Hand-over note: visit to a mail-order drone shop

The shop sells parts to hobby pilots who build and crash their own machines. It wants an unbranded bare frame for a five-inch first-person-view freestyle quadcopter: 245 mm between opposite motors, delivered assembled, without electronics. Volume is 1,500 a year. It will sell for about 50 euro, so our boxed cost should stay near 25 euro.

What the customer's builders will fit:
- Four 22xx motors, M3 screws on 16 or 19 mm circles, 127 mm propellers, up to 12 N thrust each. Take-off mass is about 0.7 kg.
- Two circuit boards, up to 40 mm square, with M3 holes on 30.5 x 30.5 mm.
- A flight camera 19, 22 or 28 mm wide, with an M2 thread in each side. The largest body is 28 mm high and 16 mm deep; its lens reaches 20 mm ahead of the side threads. Tilt must be adjustable from level to 50 degrees.
- A cube-type action camera, 130 g and up to 42 mm wide in its case, strapped on and looking upward in hover.
- A 230 g battery on a 20 mm strap.
- A video antenna on a flanged SMA socket, flange holes 12 to 13 mm apart, and receiver antenna tubes up to 3.5 mm.

Targets:
- Frame mass with its screws: 160 g at most.
- It must fit the shop's carton, 250 x 250 x 60 mm inside, fully assembled.
- The nose must take a 200 N head-on knock on one side without damage to the flight camera.
- The boards must be reachable by removing no more than six screws, with motors and boards left in place.
- It lands on grass, gravel and tarmac, often not upright, so the motors and the lens should not be the first things to hit.

Processes and suppliers are open.

The designer's answer:

**What the numbers ask for**

With 245 mm on the diagonal and a square X, each motor sits 86.6 mm from both centrelines. Neighbouring motors are 173.2 mm apart, so 127 mm propellers pass each other with 46 mm to spare. More important is the strip down the middle: each disc comes within 86.6 − 63.5 = 23.1 mm of the centreline. Whatever stands at propeller height at the nose must be narrower than that.

Full throttle gives 4 × 12 / 0.7 = 69 N per kg carried. The battery then presses with 16 N and the action camera with 9 N. Those are small. The arms and the nose knock decide the structure.

Rings round the propellers would protect them, but they would span 2 × (86.6 + 63.5) = 300 mm, and the carton is 250. I use two short prongs at each motor instead. They reach 23.4 mm from the motor axis, well past a motor about 28 mm across, and make the frame 220 mm square.

**One plate for arms and deck**

Separate bolted arms would be kinder after a crash. They need a second clamping plate and about eight more screws: 103 × 40 × 2 mm of carbon laminate is 13 g, and the screws add about 6 g. My estimate for the one-piece frame is already 143 g, so that layout lands at 162 g and misses the limit. I make arms and deck one 4 mm plate, though a broken arm then costs the builder the whole plate.

An arm is 15 mm wide. The front ones leave the deck 24 × √2 = 34 mm from the centre, so thrust works on an 88.6 mm lever; the rear ones are clear of the deck from 36 mm, so that lever covers them too. The section modulus is 15 × 4² / 6 = 40 mm³, and 12 × 88.6 / 40 gives 27 MPa. A 100 N knock at a motor gives 221 MPa; in a 3 mm plate it would be 394 MPa. I stay at 4 mm.

That knock also settles the sheet. The flying lay-up is T300 carbon fibre and epoxy, twill faces on a 0/90 core, with the main plate's fibres turned 45 degrees so that they run along the arms. At 55 GPa an arm tip rises 12 × 88.6³ / (3 × 55,000 × 80) = 0.6 mm at full thrust. The parts list calls up phenolic laminate for the plates. It routes the same way and, at about 100 MPa in bending, carries the thrust, but not 221 MPa. A phenolic set is for checking fits; the order for every frame that flies must name the carbon lay-up instead.

Each motor pad has four radial slots, 3.2 mm wide, that take both bolt circles, and an oval hole for the shaft end. Two horns on each arm leave a 9 mm notch for a tie round the motor wires.

**The bay hangs below**

The boards' bay lifts the deck, so the flight camera cannot stand on it. Its body sweeps a circle of 2 × √(14² + 8²) = 32 mm. Standing on a deck whose top is 33 mm above the ground, it would reach 65 mm, over the carton's 60, before the action camera has a seat. So the boards go under the deck, in a bay 25 mm high, the camera sits ahead of the deck, and the battery has the top.

The boards hang from the deck on four M3 x 25 screws, each board below a 5 mm nylon sleeve, because carbon conducts. The screw tips end 2.5 mm above the bottom plate. Motors and boards thus share one plate, and the bottom plate comes off as a cover on four screws.

**Brackets that are posts, bumpers and camera cage**

Round standoffs would hold the plates apart, but would guard neither lens nor plate edges. I use four upright brackets of 5.5 mm 6061-T6, with the M3 threads in their edges. That thickness leaves 1.25 mm beside each thread. The outer faces lie 20.25 mm from the middle, 2.9 mm clear of the propeller discs.

The brackets also stand on the ground and carry the bottom plate 2 mm above it, so its 1.65 mm screw heads stay clear. At the tail, lobes reach 3.8 and 6 mm beyond the plates' ears.

The nose pair is 29.5 mm apart inside. Each is an open frame with main bars about 3 mm wide, and reaches 1.5 mm past the lens of a level camera. When the camera tilts, the rim of a 14 mm barrel sweeps √(20² + 7²) = 21.2 mm from the pivot. An upper front edge at 20.4 mm would leave the rim 0.8 mm proud, so the edge keeps 21.5 mm away, and its bar widens to about 4 mm. The action camera's seat slopes up at 30 degrees over the flight camera. A 5 mm turned bar ties the two chins, low enough to clear a level 14 mm lens barrel by 1.5 mm.

For the tilt I want one bracket for both sides, since that saves a set of milling programs and a spare part number. So the pivot has a pocket in each face: one hides the screw head, the other seats a nylon sleeve. One 3 mm sleeve a side leaves 28 mm, two leave 22, and a 1.5 mm shim more leaves 19. Spare ones go under the screw head, which then stands out of its pocket. A 10 g camera whose weight sits 10 mm off the pivot needs 0.010 × 69 × 0.010 = 0.007 N·m at full throttle. I estimate the sleeves' friction at 0.08 N·m, still to be tested.

Die casting would shape the brackets well. But if a die costs 10,000 euro, it adds 6.70 euro to each of the first year's frames, for one of three shapes. I mill them from plate.

**Closing the tail**

Thin 1.5 mm plates close the rear bay. Each side plate lies in a recess in its tail bracket, held by one screw and a tab in the bottom plate. The tail plate carries the SMA socket. It has a tab in each bracket and two feet in the bottom plate, and stands 0.1 mm taller than the bay, so the frame screws clamp it without screws of its own.

All plates are routed, with inside corners for small cutters. Both pads are die-cut adhesive foam: 2 mm under the battery, and 3 mm under the action camera, where it must lie 1 mm above the screw heads. Screws, sleeves and nuts are bought.

**Wires, assembly, service**

Motor wires run along the arms. The battery lead drops through the deck's rear window or the 8 mm notch at the tail. Two 4 mm holes take the receiver's antenna tubes.

Assembly starts with the stack screws in the main plate. Then come the right tail bracket with its side plate, the tail plate, and the left bracket, which closes on the tail plate's other tab. The nose cage is built separately and screwed up under the deck. The bottom plate goes on last of the structure, then pivot screws and pads. Screws in aluminium get thread locker.

**Check against the brief**

- Motors, propellers, board pattern, strap, SMA socket and antenna tubes: met. The motor slots span 15.5 to 19.5 mm, the strap slots are 24 mm long, the flange holes 4 mm wide at 13 mm, the tube holes 4 mm.
- Board size: met, 40 mm boards 1.6 mm thick clear the side plates by 4.5 mm.
- Carton: met, 220 x 220 x 51 mm in 250 x 250 x 60.
- Mass: 143 g by my sum in carbon, under 160. The specification's 127 g is lower than that sum, so the first frame must be weighed.
- Thrust: met, 27 MPa at the arm root and about 35 MPa across a front stack hole, where the lever is 101 mm, against roughly 500 MPa for the carbon lay-up.
- Flight camera widths: met. Tilt: met without an action camera. The largest body clears the camera plate by 1.1 mm at the worst angle, which is level, and the action camera's strap runs through that gap, so a thicker strap fouls it. The seat must then rise before release, and the two together are to be tested.
- Action camera: to be tested. At 42 mm wide it has 2.1 mm to the discs, less the thickness of its strap, which must be settled first. A 62 mm one needs a riser.
- Nose knock of 200 N: to be tested. One 3 x 5.5 mm bar would see 12 MPa in plain compression, but bending at the corners adds to it and must be worked out before release, with the nose's give toward the lens.
- Access to the boards: met, four screws of six allowed.
- First contact: partly met. The prongs shield the motors from side knocks, but they are edges of the main plate, so a hard knock can split it. A flat surface, from ahead or from above the nose, meets the brackets before the rim of a 14 mm barrel, by 21.5 − 21.2 = 0.3 mm at the worst tilt. A stone can still reach the lens between them, so for gravel the nose must grow. Upside down and level, the battery and action camera land first; rolled to one side, a motor can: missed. Before release the shop must choose between bare motors and rings, which need a larger carton and add mass, since a bumper that clears the blades from below ends short of the propeller nut. The model doesn't have rings yet.
- Cost: not costed; quotes must show whether it stays near 25 euro boxed. The shared nose bracket, flat routed plates and absence of casting dies serve it.

The weak spots still open are the one-piece main plate, the 1 mm web between the pivot pockets, to be worked out with the nose knock, and black steel screws that will rust if left wet. The shop must be asked about the first, and about stainless screws.

design.py (build123d, millimetres) builds the pieces and their assembly, and ends with product, the parts list, where each made piece names the folder of its shop programs. Its other words: bodies: what moves as one, the first standing still; joins: how the copies of a body hold; joints: a tree, each at 0 in the pose drawn; order: each copy with the way it comes from, and how far; show: about six seconds of the product at work; hosted: borne by the machine named in part_of; part_of: the larger machine; carries: the load of its use; yearly: how many are made in a year; spec: the ratings, loads, sizes and flows of such a product; tools: tool points with their payload.

FILE: design.py
import math

from build123d import *


# An outline is a list of corners (a, b, radius). The nose points to +y.

# Plates and levels
MAIN_T, BOTTOM_T, THIN_T, PAD_T = 4, 2, 1.5, 2
CAMERA_PAD_T = 3  # 1 above the screw heads and the horns, so that the action camera lies on foam alone
BOTTOM_Z = 2  # the brackets' bellies keep the screw heads off the ground
BAY_H = 25
BAY_Z = BOTTOM_Z + BOTTOM_T
MAIN_Z = BAY_Z + BAY_H
DECK_Z = MAIN_Z + MAIN_T
MID_Z = BAY_Z + BAY_H / 2
BRACKET_T, BRACKET_X = 5.5, 17.5
INNER_X, OUTER_X = BRACKET_X - BRACKET_T / 2, BRACKET_X + BRACKET_T / 2  # the cage takes flight cameras to 28 wide
NOSE_SCREW_Y, TAIL_SCREW_Y = 36, -60
NOSE_EAR_Y, TAIL_EAR_Y = 40, -63
NOSE_EDGE_Y, TAIL_EDGE_Y = 36, -61.5
PLAY = 0.15  # a side, at tabs and recesses
EAR_GAP = 0.2  # between a plate's ear and the bracket's shoulder
INSIDE_R = 1.1  # inside corner for a 2 mm cutter
RELIEF_DEPTH, RELIEF_W = 1.5, 2.4  # notch that lets a plate into a milled corner
EDGE = 0.3  # chamfer on the aluminium pieces

# Screws
M3, M2 = 3, 2
M3_CLEAR, M2_CLEAR = 3.2, 2.2
M3_PITCH, M2_PITCH = 0.5, 0.4
M3_TAP_DEPTH, M3_DRILL_DEPTH = 7, 7.8
LEAD_IN = 0.2  # countersink a side at the mouth of a thread
SINK_D, SINK_DEPTH = 6.2, 1.5
STACK = 30.5  # flight controller standard: 30.5 x 30.5, M3
SLEEVE_D, SLEEVE_L = 6, 5  # the boards hang under the deck, one below each sleeve, clear above the side plates

# Arm: u along it from the frame's centre, v across toward the horns
WHEELBASE = 245
REACH = WHEELBASE / 2
ARM_W, MOTOR_PAD_R = 15, 14
FLARE_R, NECK_R = 50, 4
NOTCH_FROM, NOTCH_TO, NOTCH_V, HORN_V, HORN_TIP_R = 92, 101, 6.7, 11.8, 0.4
PRONG_ANGLE = 45
PRONG = [(10, -3.5, 0), (19.5, -3.1, 12), (23.4, -1.7, 2.3), (23.4, 1.7, 2.3), (19.5, 3.1, 12), (10, 3.5, 0)]
MOTOR_BOLTS = (15.5, 19.5)  # 22xx motor base: M3, 16 and 19 across
SHAFT_HOLE_L, SHAFT_HOLE_W = 10, 7

# Deck: right halves of symmetric outlines
WAIST_X = 24
STRAP_X, STRAP_L, STRAP_W = 20.75, 24, 2.5  # 20 mm battery strap
NOSE_EARS = [(OUTER_X, NOSE_EAR_Y, 1), (13.5, NOSE_EAR_Y, 2), (7, NOSE_EDGE_Y, 3)]
DECK = [(13.6, TAIL_EDGE_Y, INSIDE_R), (15, TAIL_EAR_Y, 0.5), (OUTER_X, TAIL_EAR_Y, 0.5), (OUTER_X, -20, 0), (WAIST_X, -20, 0), (WAIST_X, 34.4, 0), *NOSE_EARS]
CROTCH_R = 2
LEAD_NOTCH_W, LEAD_NOTCH_Y = 8, -54.5
TUBE_HOLE_D, TUBE_HOLE_X, TUBE_HOLE_Y = 4, 10, -56  # antenna tubes to 3.5 pass down ahead of the tail plate
DECK_FRONT_WINDOW = [(6.4, 21.5, 1.5), (6.4, 28.5, 2), (3.8, 31.7, 1.5)]
DECK_REAR_WINDOW = [(8.3, -49.5, 1.5), (8.3, -40.5, 2), (13, -37.5, 1.5), (13, -34, 1.5), (8.3, -32, 2), (8.3, -27.5, 1.5)]
DECK_TRIANGLE = (5.8, 13.6)  # apex and base, from the centre

# Battery pad
PAD_X, PAD_GAP = 18.75, 3.5  # the gap keeps the stack screws free
PAD_NOTCH = [(PAD_X, -PAD_GAP, 1), (STACK / 2 - PAD_GAP, -PAD_GAP, 3.3), (STACK / 2 - PAD_GAP, PAD_GAP, 3.3), (PAD_X, PAD_GAP, 1)]
BATTERY_PAD = [(PAD_X, -53.3, 2), *[(x, y + end * STACK / 2, r) for end in (-1, 1) for x, y, r in PAD_NOTCH],
               (PAD_X, 28.5, 2.5), (11.3, 28.5, 1.5), (6.5, NOSE_EDGE_Y, 1)]
PAD_FRONT_WINDOW = [(8.5, 20, 2), (8.5, 27, 3), (4.5, 32.5, 2)]
PAD_REAR_WINDOW = [(8.6, -50, 1.5), (8.6, -40.3, 1.5), (13.7, -38.5, 1.5), (13.7, -33, 1.5), (8.6, -31.3, 1.5), (8.6, -26.3, 1.5)]
PAD_TRIANGLE = (5.2, 14.1)

# Bottom plate
BULGE_X = 22.3
BOTTOM = [(8, TAIL_EDGE_Y, 3), (10.5, TAIL_EAR_Y, 2), (OUTER_X, TAIL_EAR_Y, 0.5), (OUTER_X, -19.5, 2), (BULGE_X, -16.5, 3),
          (BULGE_X, 10, 3), (OUTER_X, 13, 2), *NOSE_EARS]
CHEVRON = [(0, -10, 1), (8, -18.5, INSIDE_R), (11.5, -17.5, INSIDE_R), (4.8, 0, 1.5)]
CHEVRON_YS = (-10, -32.5)
VENT_D, VENT_Y = 5, -3.7

# Tabs of the thin plates, and their slots
TAB_L, TAB_ROOT_R = 4, 0.8  # roots for a 1.5 mm cutter
SLOT_W = THIN_T + 2 * PLAY
SLOT_L = TAB_L + 2 * TAB_ROOT_R + SLOT_W
SNUG_SLOT_W = THIN_T + 0.1  # for the tail plate


def tab(middle, root, tip):
    """Corners (along, out) of a tab on the edge at root."""
    a, b = middle - TAB_L / 2, middle + TAB_L / 2
    return [(a, root, TAB_ROOT_R), (a, tip, 0.5), (b, tip, 0.5), (b, root, TAB_ROOT_R)]


# Side plate (y, z): a tongue in the tail bracket, a long edge just above the bottom plate, a tab at the front
RECESS_DEPTH = THIN_T  # the plate lies flush with the bracket
SIDE_X, SKIRT_Z = OUTER_X - RECESS_DEPTH, BAY_Z + PLAY
SIDE_SCREW_Y, WAIST_Y = -61.6, -64.4
SIDE_TAB_Y, SIDE_END_Y = -9.5, -4
TONGUE_LOW, TONGUE_HIGH = MID_Z - 4, MID_Z + 4
SIDE_PLATE = [(WAIST_Y, TONGUE_LOW, 0), (-56, TONGUE_LOW, 1.5), (-54, SKIRT_Z, 0), *tab(SIDE_TAB_Y, SKIRT_Z, BOTTOM_Z + PLAY), (SIDE_END_Y, SKIRT_Z, 0.5),
              (SIDE_END_Y, 7, 2), (-18, 10.5, 20), (-30, 15.3, 20), (-52, TONGUE_HIGH, 12), (-61.5, TONGUE_HIGH, 2), (WAIST_Y, 22.5, 0)]
SIDE_WINDOWS = [[(-49, 7, 1.5), (-39, 7, 1.5), (-36, 13.7, 1.5), (-46, 16.2, 1.5)], [(-35, 7, INSIDE_R), (-24, 7, INSIDE_R), (-24, 10.2, INSIDE_R), (-32.3, 12.8, INSIDE_R)]]

# Tail plate (x, z from its middle): a tab in each bracket and two feet in the bottom plate take the antenna's leverage
TAIL_PLATE_Y = -58.6
TAIL_TAB_X, TAIL_FOOT_X = 18.3, 9
PINCH = 0.05  # over the bay's height at each edge: the frame screws spring the bottom plate over it and clamp it
TAIL_NOTCH_Z = 7.7
TAIL_HOLE_X, LEAD_HOLE_D, LEAD_HOLE_Z = 6, 8.5, 3.3
SMA_D, SMA_Z, SMA_FLANGE, SMA_FLANGE_D = 6.5, -1.1, 13, 4  # SMA bulkhead socket

# Tail bracket (y, z): its two bumper lobes shield the plates' ears
LOBE_Y, UPPER_LOBE_Y, LOWER_LOBE_Y, LOWER_LOBE_Z = TAIL_EAR_Y - EAR_GAP, -66.8, -69, 11.2
FOOT_Y, SPINE_Y = -51, -54.5
PINHOLE_D, PINHOLE_Z = 1, 12.9  # in the waist, for the anodising rack
PINHOLE_DEPTH = 2
TAIL_BRACKET = [
    (LOBE_Y, 0, 0.5), (LOBE_Y, BAY_Z - RELIEF_W, 0), (LOBE_Y - RELIEF_DEPTH, BAY_Z - RELIEF_W, INSIDE_R), (LOBE_Y - RELIEF_DEPTH, BAY_Z, INSIDE_R),
    (FOOT_Y, BAY_Z, 0.5), (FOOT_Y, BAY_Z + 3, 1.5), (SPINE_Y, BAY_Z + 7, 4), (SPINE_Y, MAIN_Z - 7, 4), (FOOT_Y, MAIN_Z - 3, 1.5), (FOOT_Y, MAIN_Z, 0.5),
    (LOBE_Y - RELIEF_DEPTH, MAIN_Z, INSIDE_R), (LOBE_Y - RELIEF_DEPTH, MAIN_Z + RELIEF_W, INSIDE_R), (LOBE_Y, MAIN_Z + RELIEF_W, 0), (LOBE_Y, DECK_Z, 0.5),
    (UPPER_LOBE_Y, DECK_Z, 2), (UPPER_LOBE_Y, 25.5, 1.5), (WAIST_Y, 24, 1.5),
    (WAIST_Y, LOWER_LOBE_Z, INSIDE_R), (-66, LOWER_LOBE_Z, 1), (LOWER_LOBE_Y, 8.4, 2), (LOWER_LOBE_Y, 0, 3)]

# Camera plate and pad (x, s up the slope from the lower screws)
# Five-inch propellers leave room for an action camera to 42 wide with its case, the cube kind; a wider one needs a riser
SLOPE = 30
SEAT_Y, SEAT_Z = 51.3, 33.5
CAMERA_SCREW_PITCH = 21.5
CAMERA_PLATE = [(10, -2, 2), (12.5, -4.2, 1), (OUTER_X, -4.2, 0.5), (OUTER_X, 25.4, 0.5), (INNER_X, 25.4, 1), (13, 24.6, 2)]
CAMERA_SLOT_X, CAMERA_SLOT_S, CAMERA_SLOT_L, CAMERA_SLOT_W = 10.2, 11, 16, 4.5
CAMERA_PAD = [(15.3, -1.9, 1), (15.3, 6.7, 3.5), (20, 6.7, 0.5), (20, 17.5, 0.5), (15.3, 17.5, 2.5), (15.3, 24.6, 1)]
CAMERA_PAD_WINDOW = [(6, 3.7, 0.8), (6, 19.7, 0.8)]
CAMERA_PAD_SLOT_X, CAMERA_PAD_S, CAMERA_PAD_SLOT_L = 11.8, 11.7, 17.3


def on_slope(s, n, radius=0):
    """The corner (y, z) that lies s up the camera seat and n above it."""
    c, t = math.cos(math.radians(SLOPE)), math.sin(math.radians(SLOPE))
    return (SEAT_Y + s * c - n * t, SEAT_Z + s * t + n * c, radius)


# Nose bracket (y, z)
POST_Y, NOSE_Y, BELLY_Y = 32, 92.5, NOSE_EAR_Y + EAR_GAP
HORN_FROM, HORN_TO, HORN_H, SEAT_BAR = 26.6, 31.3, 3.5, 4.5
NOSE_BRACKET = [
    (POST_Y, BAY_Z, 0.5), (BELLY_Y + RELIEF_DEPTH, BAY_Z, INSIDE_R), (BELLY_Y + RELIEF_DEPTH, BAY_Z - RELIEF_W, INSIDE_R), (BELLY_Y, BAY_Z - RELIEF_W, 0),
    (BELLY_Y, 0, 0.5), (56, 0, 20), (NOSE_Y, 10, 4), (NOSE_Y, 32.6, 21.5),  # belly, chin, and a bend round the pivot, outside the sweep of the lens rim
    on_slope(HORN_TO, HORN_H, 3), on_slope(HORN_FROM, HORN_H, 1.5), on_slope(HORN_FROM, 0, INSIDE_R),
    on_slope((MAIN_Z - SEAT_Z) / math.sin(math.radians(SLOPE)), 0, 4), (POST_Y, MAIN_Z, 0.5)]
WINDOW_R = 2.2
NOSE_WINDOWS = [[(*corner[:2], WINDOW_R) for corner in window] for window in (
    [(39.3, 12.5), (50, 3), (54.3, 3), (58.7, 17.5), (66.8, 24), on_slope(12.5, -SEAT_BAR), (39.3, 21.3)],
    [(69, 29.5), (74, 29.5), (77.5, 21), (89.5, 17.8), (89.5, 29), on_slope(28.5, -SEAT_BAR), on_slope(15.7, -SEAT_BAR)],
    [(58, 3.7), (88, 11.9), (71.6, 20), (60, 9.7)])]
EYE = (62, 16)  # for a tie round the flight camera's lead
SPACER_D, SPACER_L, SPACER_AT = 5, 2 * INNER_X, (88.5, 14)  # the chin bar, under the lens and below its view

# Flight camera, 19, 22 or 28 wide with an M2 thread in each side: each screw draws it against nylon sleeves, whose friction keeps the tilt
PIVOT = (71, 25)  # a 28 x 28 body turns clear of bar, plate and belly, and the nose guards a lens that reaches 20
POCKET_D, POCKET_DEPTH = 4.2, 2.25  # in both faces: outside for the screw's head, inside for the first sleeve
PIVOT_SLEEVE_D, PIVOT_SLEEVE_L, PIVOT_SHIM_L = 4, 3, 1.5  # one sleeve a side leaves 28, two 22, two and the shim 19; spare ones go under the head
PIVOT_SHIM_BORE = M2 - 0.1  # it grips the thread and keeps screw and sleeves captive
PIVOT_HEAD_X, PIVOT_SEAT_X = OUTER_X - POCKET_DEPTH, INNER_X + POCKET_DEPTH

FRAME_SCREWS = [(side * BRACKET_X, y) for y in (NOSE_SCREW_Y, TAIL_SCREW_Y) for side in (1, -1)]
STACK_HOLES = [(a * STACK / 2, b * STACK / 2) for a in (1, -1) for b in (1, -1)]
CAMERA_SCREWS = [(side * BRACKET_X, s) for s in (0, CAMERA_SCREW_PITCH) for side in (1, -1)]
ARM_ANGLES = (45, 135, 225, 315)
STANDING, HANGING = (Align.CENTER, Align.CENTER, Align.MIN), (Align.CENTER, Align.CENTER, Align.MAX)


def symmetric(half):
    """The whole outline from its right half."""
    return half + [(-x, y, r) for x, y, r in reversed(half) if x]


def nearest(sketch, *points):
    return [sketch.vertices().sort_by_distance((x, y, 0))[0] for x, y in points]


def outline(corners):
    """A face through the corners, each rounded by its radius."""
    with BuildSketch(mode=Mode.PRIVATE) as face:
        Polygon(*[(x, y) for x, y, _ in corners], align=None)
        for x, y, radius in corners:
            if radius:
                fillet(nearest(face, (x, y)), radius)
    return face.sketch


def triangle(apex, base):
    """One of the four windows round the X web."""
    return [(apex, 0, INSIDE_R), (base, apex - base, INSIDE_R), (base, base - apex, INSIDE_R)]


def arm_sketch():
    """One arm along +x: shank, horns, motor pad and two prongs."""
    half = ARM_W / 2
    shank = [(0, -half, 0), (REACH, -half, 0), (REACH, 0, 0), (NOTCH_TO + HORN_V, 0, 0),
             (NOTCH_TO, HORN_V, HORN_TIP_R), (NOTCH_TO, NOTCH_V, INSIDE_R), (NOTCH_FROM, NOTCH_V, INSIDE_R), (NOTCH_FROM, HORN_V, HORN_TIP_R),
             (NOTCH_FROM - HORN_V + half, half, INSIDE_R), (0, half, 0)]
    with BuildSketch(mode=Mode.PRIVATE) as arm:
        add(outline(shank))
        with Locations((REACH, 0)):
            Circle(MOTOR_PAD_R)
        fillet(nearest(arm, (REACH - MOTOR_PAD_R, -half)), FLARE_R)
        fillet(nearest(arm, (REACH - MOTOR_PAD_R, half / 2)), NECK_R)
        with Locations((REACH, 0)), PolarLocations(0, 2, -PRONG_ANGLE, 4 * PRONG_ANGLE):
            add(outline(PRONG))
        fillet(arm.vertices().filter_by(lambda v: v.X > REACH and abs(math.hypot(v.X - REACH, v.Y) - MOTOR_PAD_R) < 0.01), INSIDE_R)
    return arm.sketch


def motor_seat_sketch():
    """Shaft hole and four bolt slots of the arm along +x."""
    with BuildSketch(mode=Mode.PRIVATE) as seat:
        with Locations((REACH, 0)):
            SlotOverall(SHAFT_HOLE_L, SHAFT_HOLE_W)
            with PolarLocations(sum(MOTOR_BOLTS) / 4, 4, PRONG_ANGLE):
                SlotCenterToCenter((MOTOR_BOLTS[1] - MOTOR_BOLTS[0]) / 2, M3_CLEAR)
    return seat.sketch


def main_outline_sketch():
    """Deck and four arms; the horns face the nose and the tail."""
    root = ARM_W / math.sqrt(2)
    with BuildSketch(mode=Mode.PRIVATE) as plan:
        with Locations(Rotation(0, 0, ARM_ANGLES[0])):
            add(arm_sketch())
        mirror(about=Plane.YZ)
        mirror(about=Plane.XZ)
        add(outline(symmetric(DECK)))
        for side in (1, -1):
            crotches = (OUTER_X, -OUTER_X - root), (WAIST_X, root - WAIST_X), (WAIST_X, WAIST_X - root), (WAIST_X, WAIST_X + root)
            fillet(nearest(plan, *[(side * x, y) for x, y in crotches]), CROTCH_R)
        with Locations((0, TAIL_EDGE_Y)):
            SlotOverall(2 * (LEAD_NOTCH_Y - TAIL_EDGE_Y), LEAD_NOTCH_W, rotation=90, mode=Mode.SUBTRACT)
        fillet(nearest(plan, (LEAD_NOTCH_W / 2, TAIL_EDGE_Y), (-LEAD_NOTCH_W / 2, TAIL_EDGE_Y)), 1)
    return plan.sketch


def make_main_plate():
    with BuildPart() as plate:
        extrude(main_outline_sketch(), MAIN_T)
        with BuildSketch():
            with PolarLocations(0, len(ARM_ANGLES), ARM_ANGLES[0]):
                add(motor_seat_sketch())
            with PolarLocations(0, 4):
                add(outline(triangle(*DECK_TRIANGLE)))
            add(outline(symmetric(DECK_FRONT_WINDOW)))
            add(outline(symmetric(DECK_REAR_WINDOW)))
            with Locations((STRAP_X, 0), (-STRAP_X, 0)):
                SlotOverall(STRAP_L, STRAP_W, rotation=90)
        extrude(amount=MAIN_T, mode=Mode.SUBTRACT)
        with Locations((0, 0, MAIN_T)):
            with Locations(*STACK_HOLES, *FRAME_SCREWS[:2]):
                CounterBoreHole(M3_CLEAR / 2, SINK_D / 2, SINK_DEPTH)
            with Locations(*FRAME_SCREWS[2:]):
                Hole(M3_CLEAR / 2)
            with Locations((TUBE_HOLE_X, TUBE_HOLE_Y), (-TUBE_HOLE_X, TUBE_HOLE_Y)):
                Hole(TUBE_HOLE_D / 2)
    return plate.part


def make_bottom_plate():
    with BuildPart() as plate:
        with BuildSketch():
            add(outline(symmetric(BOTTOM)))
            with Locations(*[(0, y) for y in CHEVRON_YS]):
                add(outline(symmetric(CHEVRON)), mode=Mode.SUBTRACT)
            with Locations(*[(side * (SIDE_X + THIN_T / 2), SIDE_TAB_Y) for side in (1, -1)]):
                SlotOverall(SLOT_L, SLOT_W, rotation=90, mode=Mode.SUBTRACT)
            with Locations((TAIL_FOOT_X, TAIL_PLATE_Y), (-TAIL_FOOT_X, TAIL_PLATE_Y)):
                SlotOverall(SLOT_L, SNUG_SLOT_W, mode=Mode.SUBTRACT)  # for the tail plate's feet
        extrude(amount=BOTTOM_T)
        with Locations(*FRAME_SCREWS):
            Hole(M3_CLEAR / 2)
        with Locations((0, VENT_Y)):
            Hole(VENT_D / 2)
    return plate.part


def make_side_plate():
    with BuildPart() as plate:
        with BuildSketch():
            add(outline(SIDE_PLATE))
            for window in SIDE_WINDOWS:
                add(outline(window), mode=Mode.SUBTRACT)
        extrude(amount=THIN_T)
        with Locations((SIDE_SCREW_Y, MID_Z)):
            Hole(M3_CLEAR / 2)
    return plate.part


def make_tail_plate():
    """Below, only the land between the feet bears, where the bottom plate can give."""
    half_w, half_h, heel = INNER_X - PLAY, BAY_H / 2 + PINCH, PLAY - BAY_H / 2
    foot = [*tab(TAIL_FOOT_X, -half_h, heel - BOTTOM_T)[:3], (TAIL_FOOT_X + TAB_L / 2, heel, TAB_ROOT_R)]
    edge = [(x, z, r) for z, x, r in tab(0, half_w, TAIL_TAB_X)]
    with BuildPart() as plate:
        with BuildSketch():
            add(outline(symmetric([*foot, (half_w, heel, 0.5), *edge, (half_w, half_h, 0.5)])))
            with Locations((0, half_h)):
                SlotOverall(2 * (half_h - TAIL_NOTCH_Z), LEAD_NOTCH_W, rotation=90, mode=Mode.SUBTRACT)
        extrude(amount=THIN_T)
        with Locations((-TAIL_HOLE_X, LEAD_HOLE_Z)):
            Hole(LEAD_HOLE_D / 2)
        with Locations((TAIL_HOLE_X, SMA_Z)):
            Hole(SMA_D / 2)
            with GridLocations(0, SMA_FLANGE, 1, 2):
                Hole(SMA_FLANGE_D / 2)
    return plate.part


def make_camera_plate():
    with BuildPart() as plate:
        with BuildSketch():
            add(outline(symmetric(CAMERA_PLATE)))
            with Locations((0, CAMERA_SLOT_S)), GridLocations(CAMERA_SLOT_X, 0, 3, 1):
                SlotOverall(CAMERA_SLOT_L, CAMERA_SLOT_W, rotation=90, mode=Mode.SUBTRACT)
        extrude(amount=THIN_T)
        with Locations(*CAMERA_SCREWS):
            Hole(M2_CLEAR / 2)
    return plate.part


def post_holes(y):
    """Mouth and direction of the two blind M3 threads that take the plates' screws."""
    return [((y, MAIN_Z, 0), (0, -1, 0)), ((y, BAY_Z, 0), (0, 1, 0))]


def seat_holes():
    """Mouth and direction of the two M2 threads through the camera seat."""
    down = (math.sin(math.radians(SLOPE)), -math.cos(math.radians(SLOPE)), 0)
    return [(on_slope(s, 0), down) for s in (0, CAMERA_SCREW_PITCH)]


def edge_planes(holes):
    return [Plane(origin=mouth, z_dir=way) for mouth, way in holes]


def thread(d, depth):
    """The room of a countersunk thread, from z = 0 upward."""
    with BuildPart(mode=Mode.PRIVATE) as room:
        Cylinder(d / 2, depth, align=STANDING)
        Cone(d / 2 + LEAD_IN, d / 2, LEAD_IN, align=STANDING)
    return room.part


def blind_thread():
    """The room of a blind M3 thread and its tap drill."""
    with BuildPart(mode=Mode.PRIVATE) as room:
        Cylinder((M3 - M3_PITCH) / 2, M3_DRILL_DEPTH, align=STANDING)
        add(thread(M3, M3_TAP_DEPTH))
    return room.part


def make_nose_bracket():
    with BuildPart() as bracket:
        with BuildSketch():
            add(outline(NOSE_BRACKET))
            for window in NOSE_WINDOWS:
                add(outline(window), mode=Mode.SUBTRACT)
        extrude(amount=BRACKET_T / 2, both=True)
        with BuildSketch(Plane.XY.offset(BRACKET_T / 2), Plane.XY.offset(POCKET_DEPTH - BRACKET_T / 2)):
            with Locations(PIVOT):
                Circle(POCKET_D / 2)
        extrude(amount=-POCKET_DEPTH, mode=Mode.SUBTRACT)
        sides = bracket.faces().filter_by(Plane.XY).sort_by(Axis.Z)
        chamfer(sides[0].edges() + sides[-1].edges(), EDGE)
        with Locations(PIVOT, EYE):
            Hole(M2_CLEAR / 2)
        with Locations(SPACER_AT):
            Hole(M3_CLEAR / 2)
        with Locations(*edge_planes(post_holes(NOSE_SCREW_Y))):
            add(blind_thread(), mode=Mode.SUBTRACT)
        with Locations(*edge_planes(seat_holes())):
            add(thread(M2, SEAT_BAR + 1), mode=Mode.SUBTRACT)
    return bracket.part


def beyond(a, b, length):
    """The corner that lies length past b on the line from a."""
    return (*(q + (q - p) * length / math.dist(a[:2], b[:2]) for p, q in zip(a[:2], b[:2])), 0)


def open_recess():
    """The side plate's outline at the tail, run out past the bracket's edges."""
    (tongue_low, heel, skirt), (shoulder, neck, tongue_high) = SIDE_PLATE[:3], SIDE_PLATE[-3:]
    low, high, rear = beyond(heel, skirt, 5), beyond(neck, tongue_high, 4), beyond(heel, tongue_low, 6)
    front = shoulder[0] + 7
    return [rear, heel, low, (front, low[1], 0), (front, shoulder[1], 0), neck, high, (rear[0], high[1], 0)]


def recess_sketch():
    """The side plate's bed in the tail bracket's outer face."""
    with BuildSketch(mode=Mode.PRIVATE) as bed:
        add(outline(open_recess()))
        offset(amount=PLAY)
    return bed.sketch


def tail_bracket(side):
    """side 1: the recess is in the +z face (right bracket); -1: its mirror image."""
    with BuildPart() as bracket:
        extrude(outline(TAIL_BRACKET), BRACKET_T / 2, both=True)
        chamfer(bracket.faces().filter_by(Plane.XY).edges(), EDGE)
        with BuildSketch(Plane.XY.offset(BRACKET_T / 2)):
            add(recess_sketch())
        extrude(amount=-RECESS_DEPTH, mode=Mode.SUBTRACT)
        with BuildSketch():
            with Locations((TAIL_PLATE_Y, MID_Z)):
                SlotOverall(SLOT_L, SNUG_SLOT_W, rotation=90)  # for the tail plate's tab
        extrude(amount=BRACKET_T / 2, both=True, mode=Mode.SUBTRACT)
        with Locations((SIDE_SCREW_Y, MID_Z, BRACKET_T / 2 - RECESS_DEPTH)):
            CounterSinkHole(M3 / 2, M3 / 2 + LEAD_IN, counter_sink_angle=90)
        with Locations(*edge_planes(post_holes(TAIL_SCREW_Y))):
            add(blind_thread(), mode=Mode.SUBTRACT)
        with Locations(Plane(origin=(WAIST_Y, PINHOLE_Z, 0), z_dir=(-1, 0, 0))):
            Hole(PINHOLE_D / 2, PINHOLE_DEPTH)
        if side < 0:
            mirror(about=Plane.XY, mode=Mode.REPLACE)
    return bracket.part


def make_right_tail_bracket():
    return tail_bracket(1)


def make_left_tail_bracket():
    return tail_bracket(-1)


def make_cross_spacer():
    with BuildPart() as spacer:
        Cylinder(SPACER_D / 2, SPACER_L)
        chamfer(spacer.edges().filter_by(GeomType.CIRCLE), EDGE)
        with Locations(*[Plane(origin=(0, 0, end * SPACER_L / 2), z_dir=(0, 0, -end)) for end in (1, -1)]):
            add(blind_thread(), mode=Mode.SUBTRACT)
    return spacer.part


def make_battery_pad():
    with BuildPart() as pad:
        with BuildSketch():
            add(outline(symmetric(BATTERY_PAD)))
            with PolarLocations(0, 4):
                add(outline(triangle(*PAD_TRIANGLE)), mode=Mode.SUBTRACT)
            add(outline(symmetric(PAD_FRONT_WINDOW)), mode=Mode.SUBTRACT)
            add(outline(symmetric(PAD_REAR_WINDOW)), mode=Mode.SUBTRACT)
        extrude(amount=PAD_T)
    return pad.part


def make_camera_pad():
    with BuildPart() as pad:
        with BuildSketch():
            add(outline(symmetric(CAMERA_PAD)))
            add(outline(symmetric(CAMERA_PAD_WINDOW)), mode=Mode.SUBTRACT)
            with Locations((CAMERA_PAD_SLOT_X, CAMERA_PAD_S), (-CAMERA_PAD_SLOT_X, CAMERA_PAD_S)):
                SlotOverall(CAMERA_PAD_SLOT_L, CAMERA_SLOT_W, rotation=90, mode=Mode.SUBTRACT)
        extrude(amount=CAMERA_PAD_T)
    return pad.part


# Bought parts
def hex_socket(across, top, depth):
    with BuildPart(mode=Mode.PRIVATE) as key:
        with BuildSketch(Plane.XY.offset(top)):
            RegularPolygon(across / 2, 6, major_radius=False)
        extrude(amount=-depth)
    return key.part


def make_button_screw(length):
    """ISO 7380 M3."""
    head_r, head_h, rim, crown_r = 2.85, 1.65, 0.25, 1.25
    with BuildPart() as screw:
        with BuildSketch(Plane.XZ):
            with BuildLine():
                Polyline((crown_r, head_h), (0, head_h), (0, -length), (M3 / 2 - 0.35, -length), (M3 / 2, 0.35 - length), (M3 / 2, 0), (head_r, 0), (head_r, rim))
                RadiusArc((crown_r, head_h), (head_r, rim), 3.2)
            make_face()
        revolve(axis=Axis.Z)
        add(hex_socket(2, head_h, 1.1), mode=Mode.SUBTRACT)
    return screw.part


def make_cap_screw(length):
    """ISO 4762 M2."""
    head_r, head_h = 1.9, 2
    with BuildPart() as screw:
        Cylinder(head_r, head_h, align=STANDING)
        Cylinder(M2 / 2, length, align=HANGING)
        ends = screw.edges().filter_by(GeomType.CIRCLE).sort_by(Axis.Z)
        chamfer([ends[0], ends[-1]], 0.2)
        add(hex_socket(1.5, head_h, 1.1), mode=Mode.SUBTRACT)
    return screw.part


def make_stack_nut():
    """ISO 10511 M3, with a nylon insert."""
    across, hexagon_h, height, collar_d = 5.5, 2.4, 4, 5.2
    with BuildPart() as nut:
        with BuildSketch():
            RegularPolygon(across / 2, 6, major_radius=False, rotation=30)
        extrude(amount=hexagon_h)
        Cylinder(collar_d / 2, height, align=STANDING)
        fillet(nut.edges().sort_by(Axis.Z)[-1], 0.6)
        Hole(M3 / 2)
    return nut.part


def make_sleeve(d, bore, length):
    """A round nylon spacer."""
    with BuildPart() as sleeve:
        Cylinder(d / 2, length, align=STANDING)
        chamfer(sleeve.edges().filter_by(GeomType.CIRCLE), 0.2)
        Hole(bore / 2)
    return sleeve.part


def make_stack_sleeve():
    """It keeps the buyer's boards off the conducting laminate."""
    return make_sleeve(SLEEVE_D, M3_CLEAR, SLEEVE_L)


def make_pivot_sleeve():
    return make_sleeve(PIVOT_SLEEVE_D, M2_CLEAR, PIVOT_SLEEVE_L)


def make_pivot_shim():
    return make_sleeve(PIVOT_SLEEVE_D, PIVOT_SHIM_BORE, PIVOT_SHIM_L)


def upright(x):
    """Places a piece that is drawn in (y, z)."""
    return Plane.YZ.offset(x).location


def from_side(side, y, z, x=OUTER_X):
    """Places a piece at x from the middle, facing right (1) or left (-1)."""
    return Location((side * x, y, z), (0, side * 90, 0))


def from_below(x, y, z=BOTTOM_Z):
    return Location((x, y, z), (180, 0, 0))


SEAT = Location((0, SEAT_Y, SEAT_Z), (SLOPE, 0, 0))

if __name__ == "__main__":
    nose_bracket, side_plate, sleeve, nut = make_nose_bracket(), make_side_plate(), make_stack_sleeve(), make_stack_nut()
    pivot_sleeve, pivot_shim = make_pivot_sleeve(), make_pivot_shim()
    m3x6, m3x8, m3x10, m3x25 = (make_button_screw(length) for length in (6, 8, 10, 25))
    m2x6, m2x12 = make_cap_screw(6), make_cap_screw(12)
    assembly = Compound(children=[
        Location((0, 0, MAIN_Z)) * make_main_plate(),  # Main plate-1
        Location((0, 0, BOTTOM_Z)) * make_bottom_plate(),  # Bottom plate-1
        *[upright(side * BRACKET_X) * nose_bracket for side in (1, -1)],  # Nose bracket
        upright(BRACKET_X) * make_right_tail_bracket(),  # Right tail bracket-1
        upright(-BRACKET_X) * make_left_tail_bracket(),  # Left tail bracket-1
        *[upright(x) * side_plate for x in (SIDE_X, -OUTER_X)],  # Side plate
        Location((0, TAIL_PLATE_Y + THIN_T / 2, MID_Z), (90, 0, 0)) * make_tail_plate(),  # Tail plate-1
        SEAT * make_camera_plate(),  # Camera plate-1
        Location((0, *SPACER_AT), (0, 90, 0)) * make_cross_spacer(),  # Cross spacer-1
        Location((0, 0, DECK_Z)) * make_battery_pad(),  # Battery pad-1
        SEAT * Location((0, 0, THIN_T)) * make_camera_pad(),  # Camera pad-1
        *[Location((x, y, DECK_Z - SINK_DEPTH)) * m3x8 for x, y in FRAME_SCREWS[:2]],  # Front deck screw
        *[Location((x, y, DECK_Z)) * m3x10 for x, y in FRAME_SCREWS[2:]],  # Rear deck screw
        *[from_below(x, y) * m3x8 for x, y in FRAME_SCREWS],  # Bottom screw
        *[from_side(side, *SPACER_AT) * m3x10 for side in (1, -1)],  # Spacer screw
        *[from_side(side, SIDE_SCREW_Y, MID_Z) * m3x6 for side in (1, -1)],  # Side screw
        *[SEAT * Location((x, s, THIN_T)) * m2x6 for x, s in CAMERA_SCREWS],  # Camera plate screw
        *[Location((x, y, DECK_Z - SINK_DEPTH)) * m3x25 for x, y in STACK_HOLES],  # Stack screw
        *[from_below(x, y, MAIN_Z - level * SLEEVE_L) * sleeve for level in (0, 1) for x, y in STACK_HOLES],  # Stack sleeve
        *[from_below(x, y, MAIN_Z - 2 * SLEEVE_L) * nut for x, y in STACK_HOLES],  # Stack nut
        *[from_side(side, *PIVOT, PIVOT_HEAD_X) * m2x12 for side in (1, -1)],  # Pivot screw
        *[from_side(side, *PIVOT, PIVOT_SEAT_X - n * PIVOT_SLEEVE_L) * pivot_sleeve for side in (1, -1) for n in (1, 2)],  # Pivot sleeve
        *[from_side(side, *PIVOT, PIVOT_SEAT_X - 2 * PIVOT_SLEEVE_L - PIVOT_SHIM_L) * pivot_shim for side in (1, -1)],  # Pivot shim
    ])


def copies(name, first, last):
    return [f"{name}-{n}" for n in range(first, last + 1)]


UP, DOWN, RIGHT, LEFT, BACK = [0, 0, 1], [0, 0, -1], [1, 0, 0], [-1, 0, 0], [0, -1, 0]
OFF_SEAT = [0, -math.sin(math.radians(SLOPE)), math.cos(math.radians(SLOPE))]
LAY_UP = "T300 carbon fibre and epoxy, 3K twill faces on a 0/90 unidirectional core"  # 55 GPa along the fibres
MAIN_FIBRE_ANGLE = ARM_ANGLES[0]  # the main plate's fibres run along its arms; in the other plates along their length
LAMINATE = "phenolic laminate"
CARBON = {"material": LAMINATE, "finish": "#3c3c3e plastic"}  # a matt 3K twill weave
ALLOY = {"material": "aluminium 6061-T6", "finish": "aluminium"}
FOAM = {"material": "foam", "finish": "#26262a foam"}
BLACK = "blackened steel"
THRUST = 12
KNOCK = 200  # N, a head-on knock on one bracket
BATTERY_KG, ACTION_CAMERA_KG, TAKE_OFF_KG = 0.23, 0.13, 0.7
CLIMB = len(ARM_ANGLES) * THRUST / TAKE_OFF_KG  # N on each kg at full throttle

product = {
    "name": "245 mm carbon fibre FPV quadcopter frame",
    "yearly": 1500,
    "part_of": "FPV quadcopter",
    "pieces": {
        "Main plate": {"folder": "main_plate", **CARBON},
        "Bottom plate": {"folder": "bottom_plate", **CARBON},
        "Side plate": {"folder": "side_plate", **CARBON},
        "Tail plate": {"folder": "tail_plate", **CARBON},
        "Camera plate": {"folder": "camera_plate", **CARBON},
        "Nose bracket": {"folder": "nose_bracket", **ALLOY},
        "Right tail bracket": {"folder": "right_tail_bracket", **ALLOY},
        "Left tail bracket": {"folder": "left_tail_bracket", **ALLOY},
        "Cross spacer": {"folder": "cross_spacer", **ALLOY},
        "Battery pad": {"folder": "battery_pad", **FOAM},
        "Camera pad": {"folder": "camera_pad", **FOAM},
        "Front deck screw": {"bought": "ISO7380 M3x8", "finish": BLACK},
        "Rear deck screw": {"bought": "ISO7380 M3x10", "finish": BLACK},
        "Bottom screw": {"bought": "ISO7380 M3x8", "finish": BLACK},
        "Spacer screw": {"bought": "ISO7380 M3x10", "finish": BLACK},
        "Side screw": {"bought": "ISO7380 M3x6", "finish": BLACK},
        "Camera plate screw": {"bought": "ISO4762 M2x6", "finish": BLACK},
        "Stack screw": {"bought": "ISO7380 M3x25", "finish": BLACK},
        "Stack sleeve": {"bought": "round spacer M3 x 5, bore 3.2, outside 6, nylon", "material": "PA6", "finish": "black plastic", "grams": 0.12},
        "Stack nut": {"bought": "ISO10511 M3", "finish": BLACK},
        "Pivot screw": {"bought": "ISO4762 M2x12", "finish": BLACK, "hosted": True},  # it runs 3.5 into the flight camera
        "Pivot sleeve": {"bought": "round spacer M2 x 3, bore 2.2, outside 4, nylon", "material": "PA6", "finish": "white plastic", "grams": 0.03},
        "Pivot shim": {"bought": "self-retaining spacer M2 x 1.5, bore 1.9, outside 4, nylon", "material": "PA6", "finish": "white plastic", "grams": 0.015},
    },
    "bodies": {"frame": ["Main plate-1"]},
    # The pads come self-adhesive, and every screw that runs in aluminium has medium thread locker as well
    "joins": [["Battery pad-1", "Main plate-1", "glue"], ["Camera pad-1", "Camera plate-1", "glue"],
              ["Pivot shim-1", "Pivot screw-1", "press"], ["Pivot shim-2", "Pivot screw-2", "press"]],
    "order": [
        {"put": ["Main plate-1"]},
        {"put": copies("Stack screw", 1, 4), "from": UP, "travel": 30},
        {"put": copies("Stack sleeve", 1, 4), "from": DOWN, "travel": 30},
        {"put": copies("Stack sleeve", 5, 8), "from": DOWN, "travel": 25},
        {"put": copies("Stack nut", 1, 4), "from": DOWN, "travel": 20},
        {"group": "right tail", "steps": [
            {"put": ["Right tail bracket-1"]},
            {"put": ["Side plate-1"], "from": RIGHT, "travel": 10},
            {"put": ["Side screw-1"], "from": RIGHT, "travel": 10}]},
        {"put": ["@right tail"], "from": RIGHT, "travel": 15},
        {"put": ["Rear deck screw-1"], "from": UP, "travel": 15},
        {"put": ["Tail plate-1"], "from": LEFT, "travel": 45},
        {"group": "left tail", "steps": [
            {"put": ["Left tail bracket-1"]},
            {"put": ["Side plate-2"], "from": LEFT, "travel": 10},
            {"put": ["Side screw-2"], "from": LEFT, "travel": 10}]},
        {"put": ["@left tail"], "from": LEFT, "travel": 15},
        {"put": ["Rear deck screw-2"], "from": UP, "travel": 15},
        {"group": "cage", "steps": [
            {"put": ["Cross spacer-1"]},
            {"put": ["Nose bracket-1"], "from": RIGHT, "travel": 15},
            {"put": ["Spacer screw-1"], "from": RIGHT, "travel": 15},
            {"put": ["Nose bracket-2"], "from": LEFT, "travel": 15},
            {"put": ["Spacer screw-2"], "from": LEFT, "travel": 15},
            {"put": ["Camera plate-1"], "from": OFF_SEAT, "travel": 15},
            {"put": copies("Camera plate screw", 1, 4), "from": OFF_SEAT, "travel": 12}]},
        {"put": ["@cage"], "from": DOWN, "travel": 30},
        {"put": copies("Front deck screw", 1, 2), "from": UP, "travel": 15},
        {"put": ["Bottom plate-1"], "from": DOWN, "travel": 15},
        {"put": copies("Bottom screw", 1, 4), "from": DOWN, "travel": 12},
        {"put": ["Pivot screw-1"], "from": RIGHT, "travel": 15},
        *[{"put": [copy], "from": LEFT, "travel": 12} for copy in ("Pivot sleeve-1", "Pivot sleeve-2", "Pivot shim-1")],
        {"put": ["Pivot screw-2"], "from": LEFT, "travel": 15},
        *[{"put": [copy], "from": RIGHT, "travel": 12} for copy in ("Pivot sleeve-3", "Pivot sleeve-4", "Pivot shim-2")],
        {"put": ["Battery pad-1"], "from": UP, "travel": 25},
        {"put": ["Camera pad-1"], "from": OFF_SEAT, "travel": 15},
    ],
    # The frame is sold bare and has no joint: the buyer's motors and camera bring the axes.
    "joints": [],
    "show": [{"move": {}, "seconds": 6}],
    "tools": [{"on": "Battery pad-1", "at": [0, 0, DECK_Z + PAD_T], "payload_kg": BATTERY_KG},
              {"on": "Camera pad-1", "at": [0, *on_slope(CAMERA_PAD_S, THIN_T + CAMERA_PAD_T)[:2]], "payload_kg": ACTION_CAMERA_KG}],
    "carries": [{"on": ["Battery pad-1"], "newtons": round(BATTERY_KG * CLIMB)}, {"on": ["Camera pad-1"], "newtons": round(ACTION_CAMERA_KG * CLIMB)}],
    "spec": {
        "grams": 127,
        "size": [220, 220, None],
        "mates": [["Main plate-1", f"holes {STACK}"]],
        "loads": [*[{"on": "Main plate-1", "newtons": THRUST, "way": UP, "at": [REACH * math.cos(math.radians(a)), REACH * math.sin(math.radians(a)), DECK_Z]} for a in ARM_ANGLES],
                  {"on": "Nose bracket-1", "newtons": KNOCK, "way": BACK, "at": [BRACKET_X, NOSE_Y, MID_Z]}],
    },
}
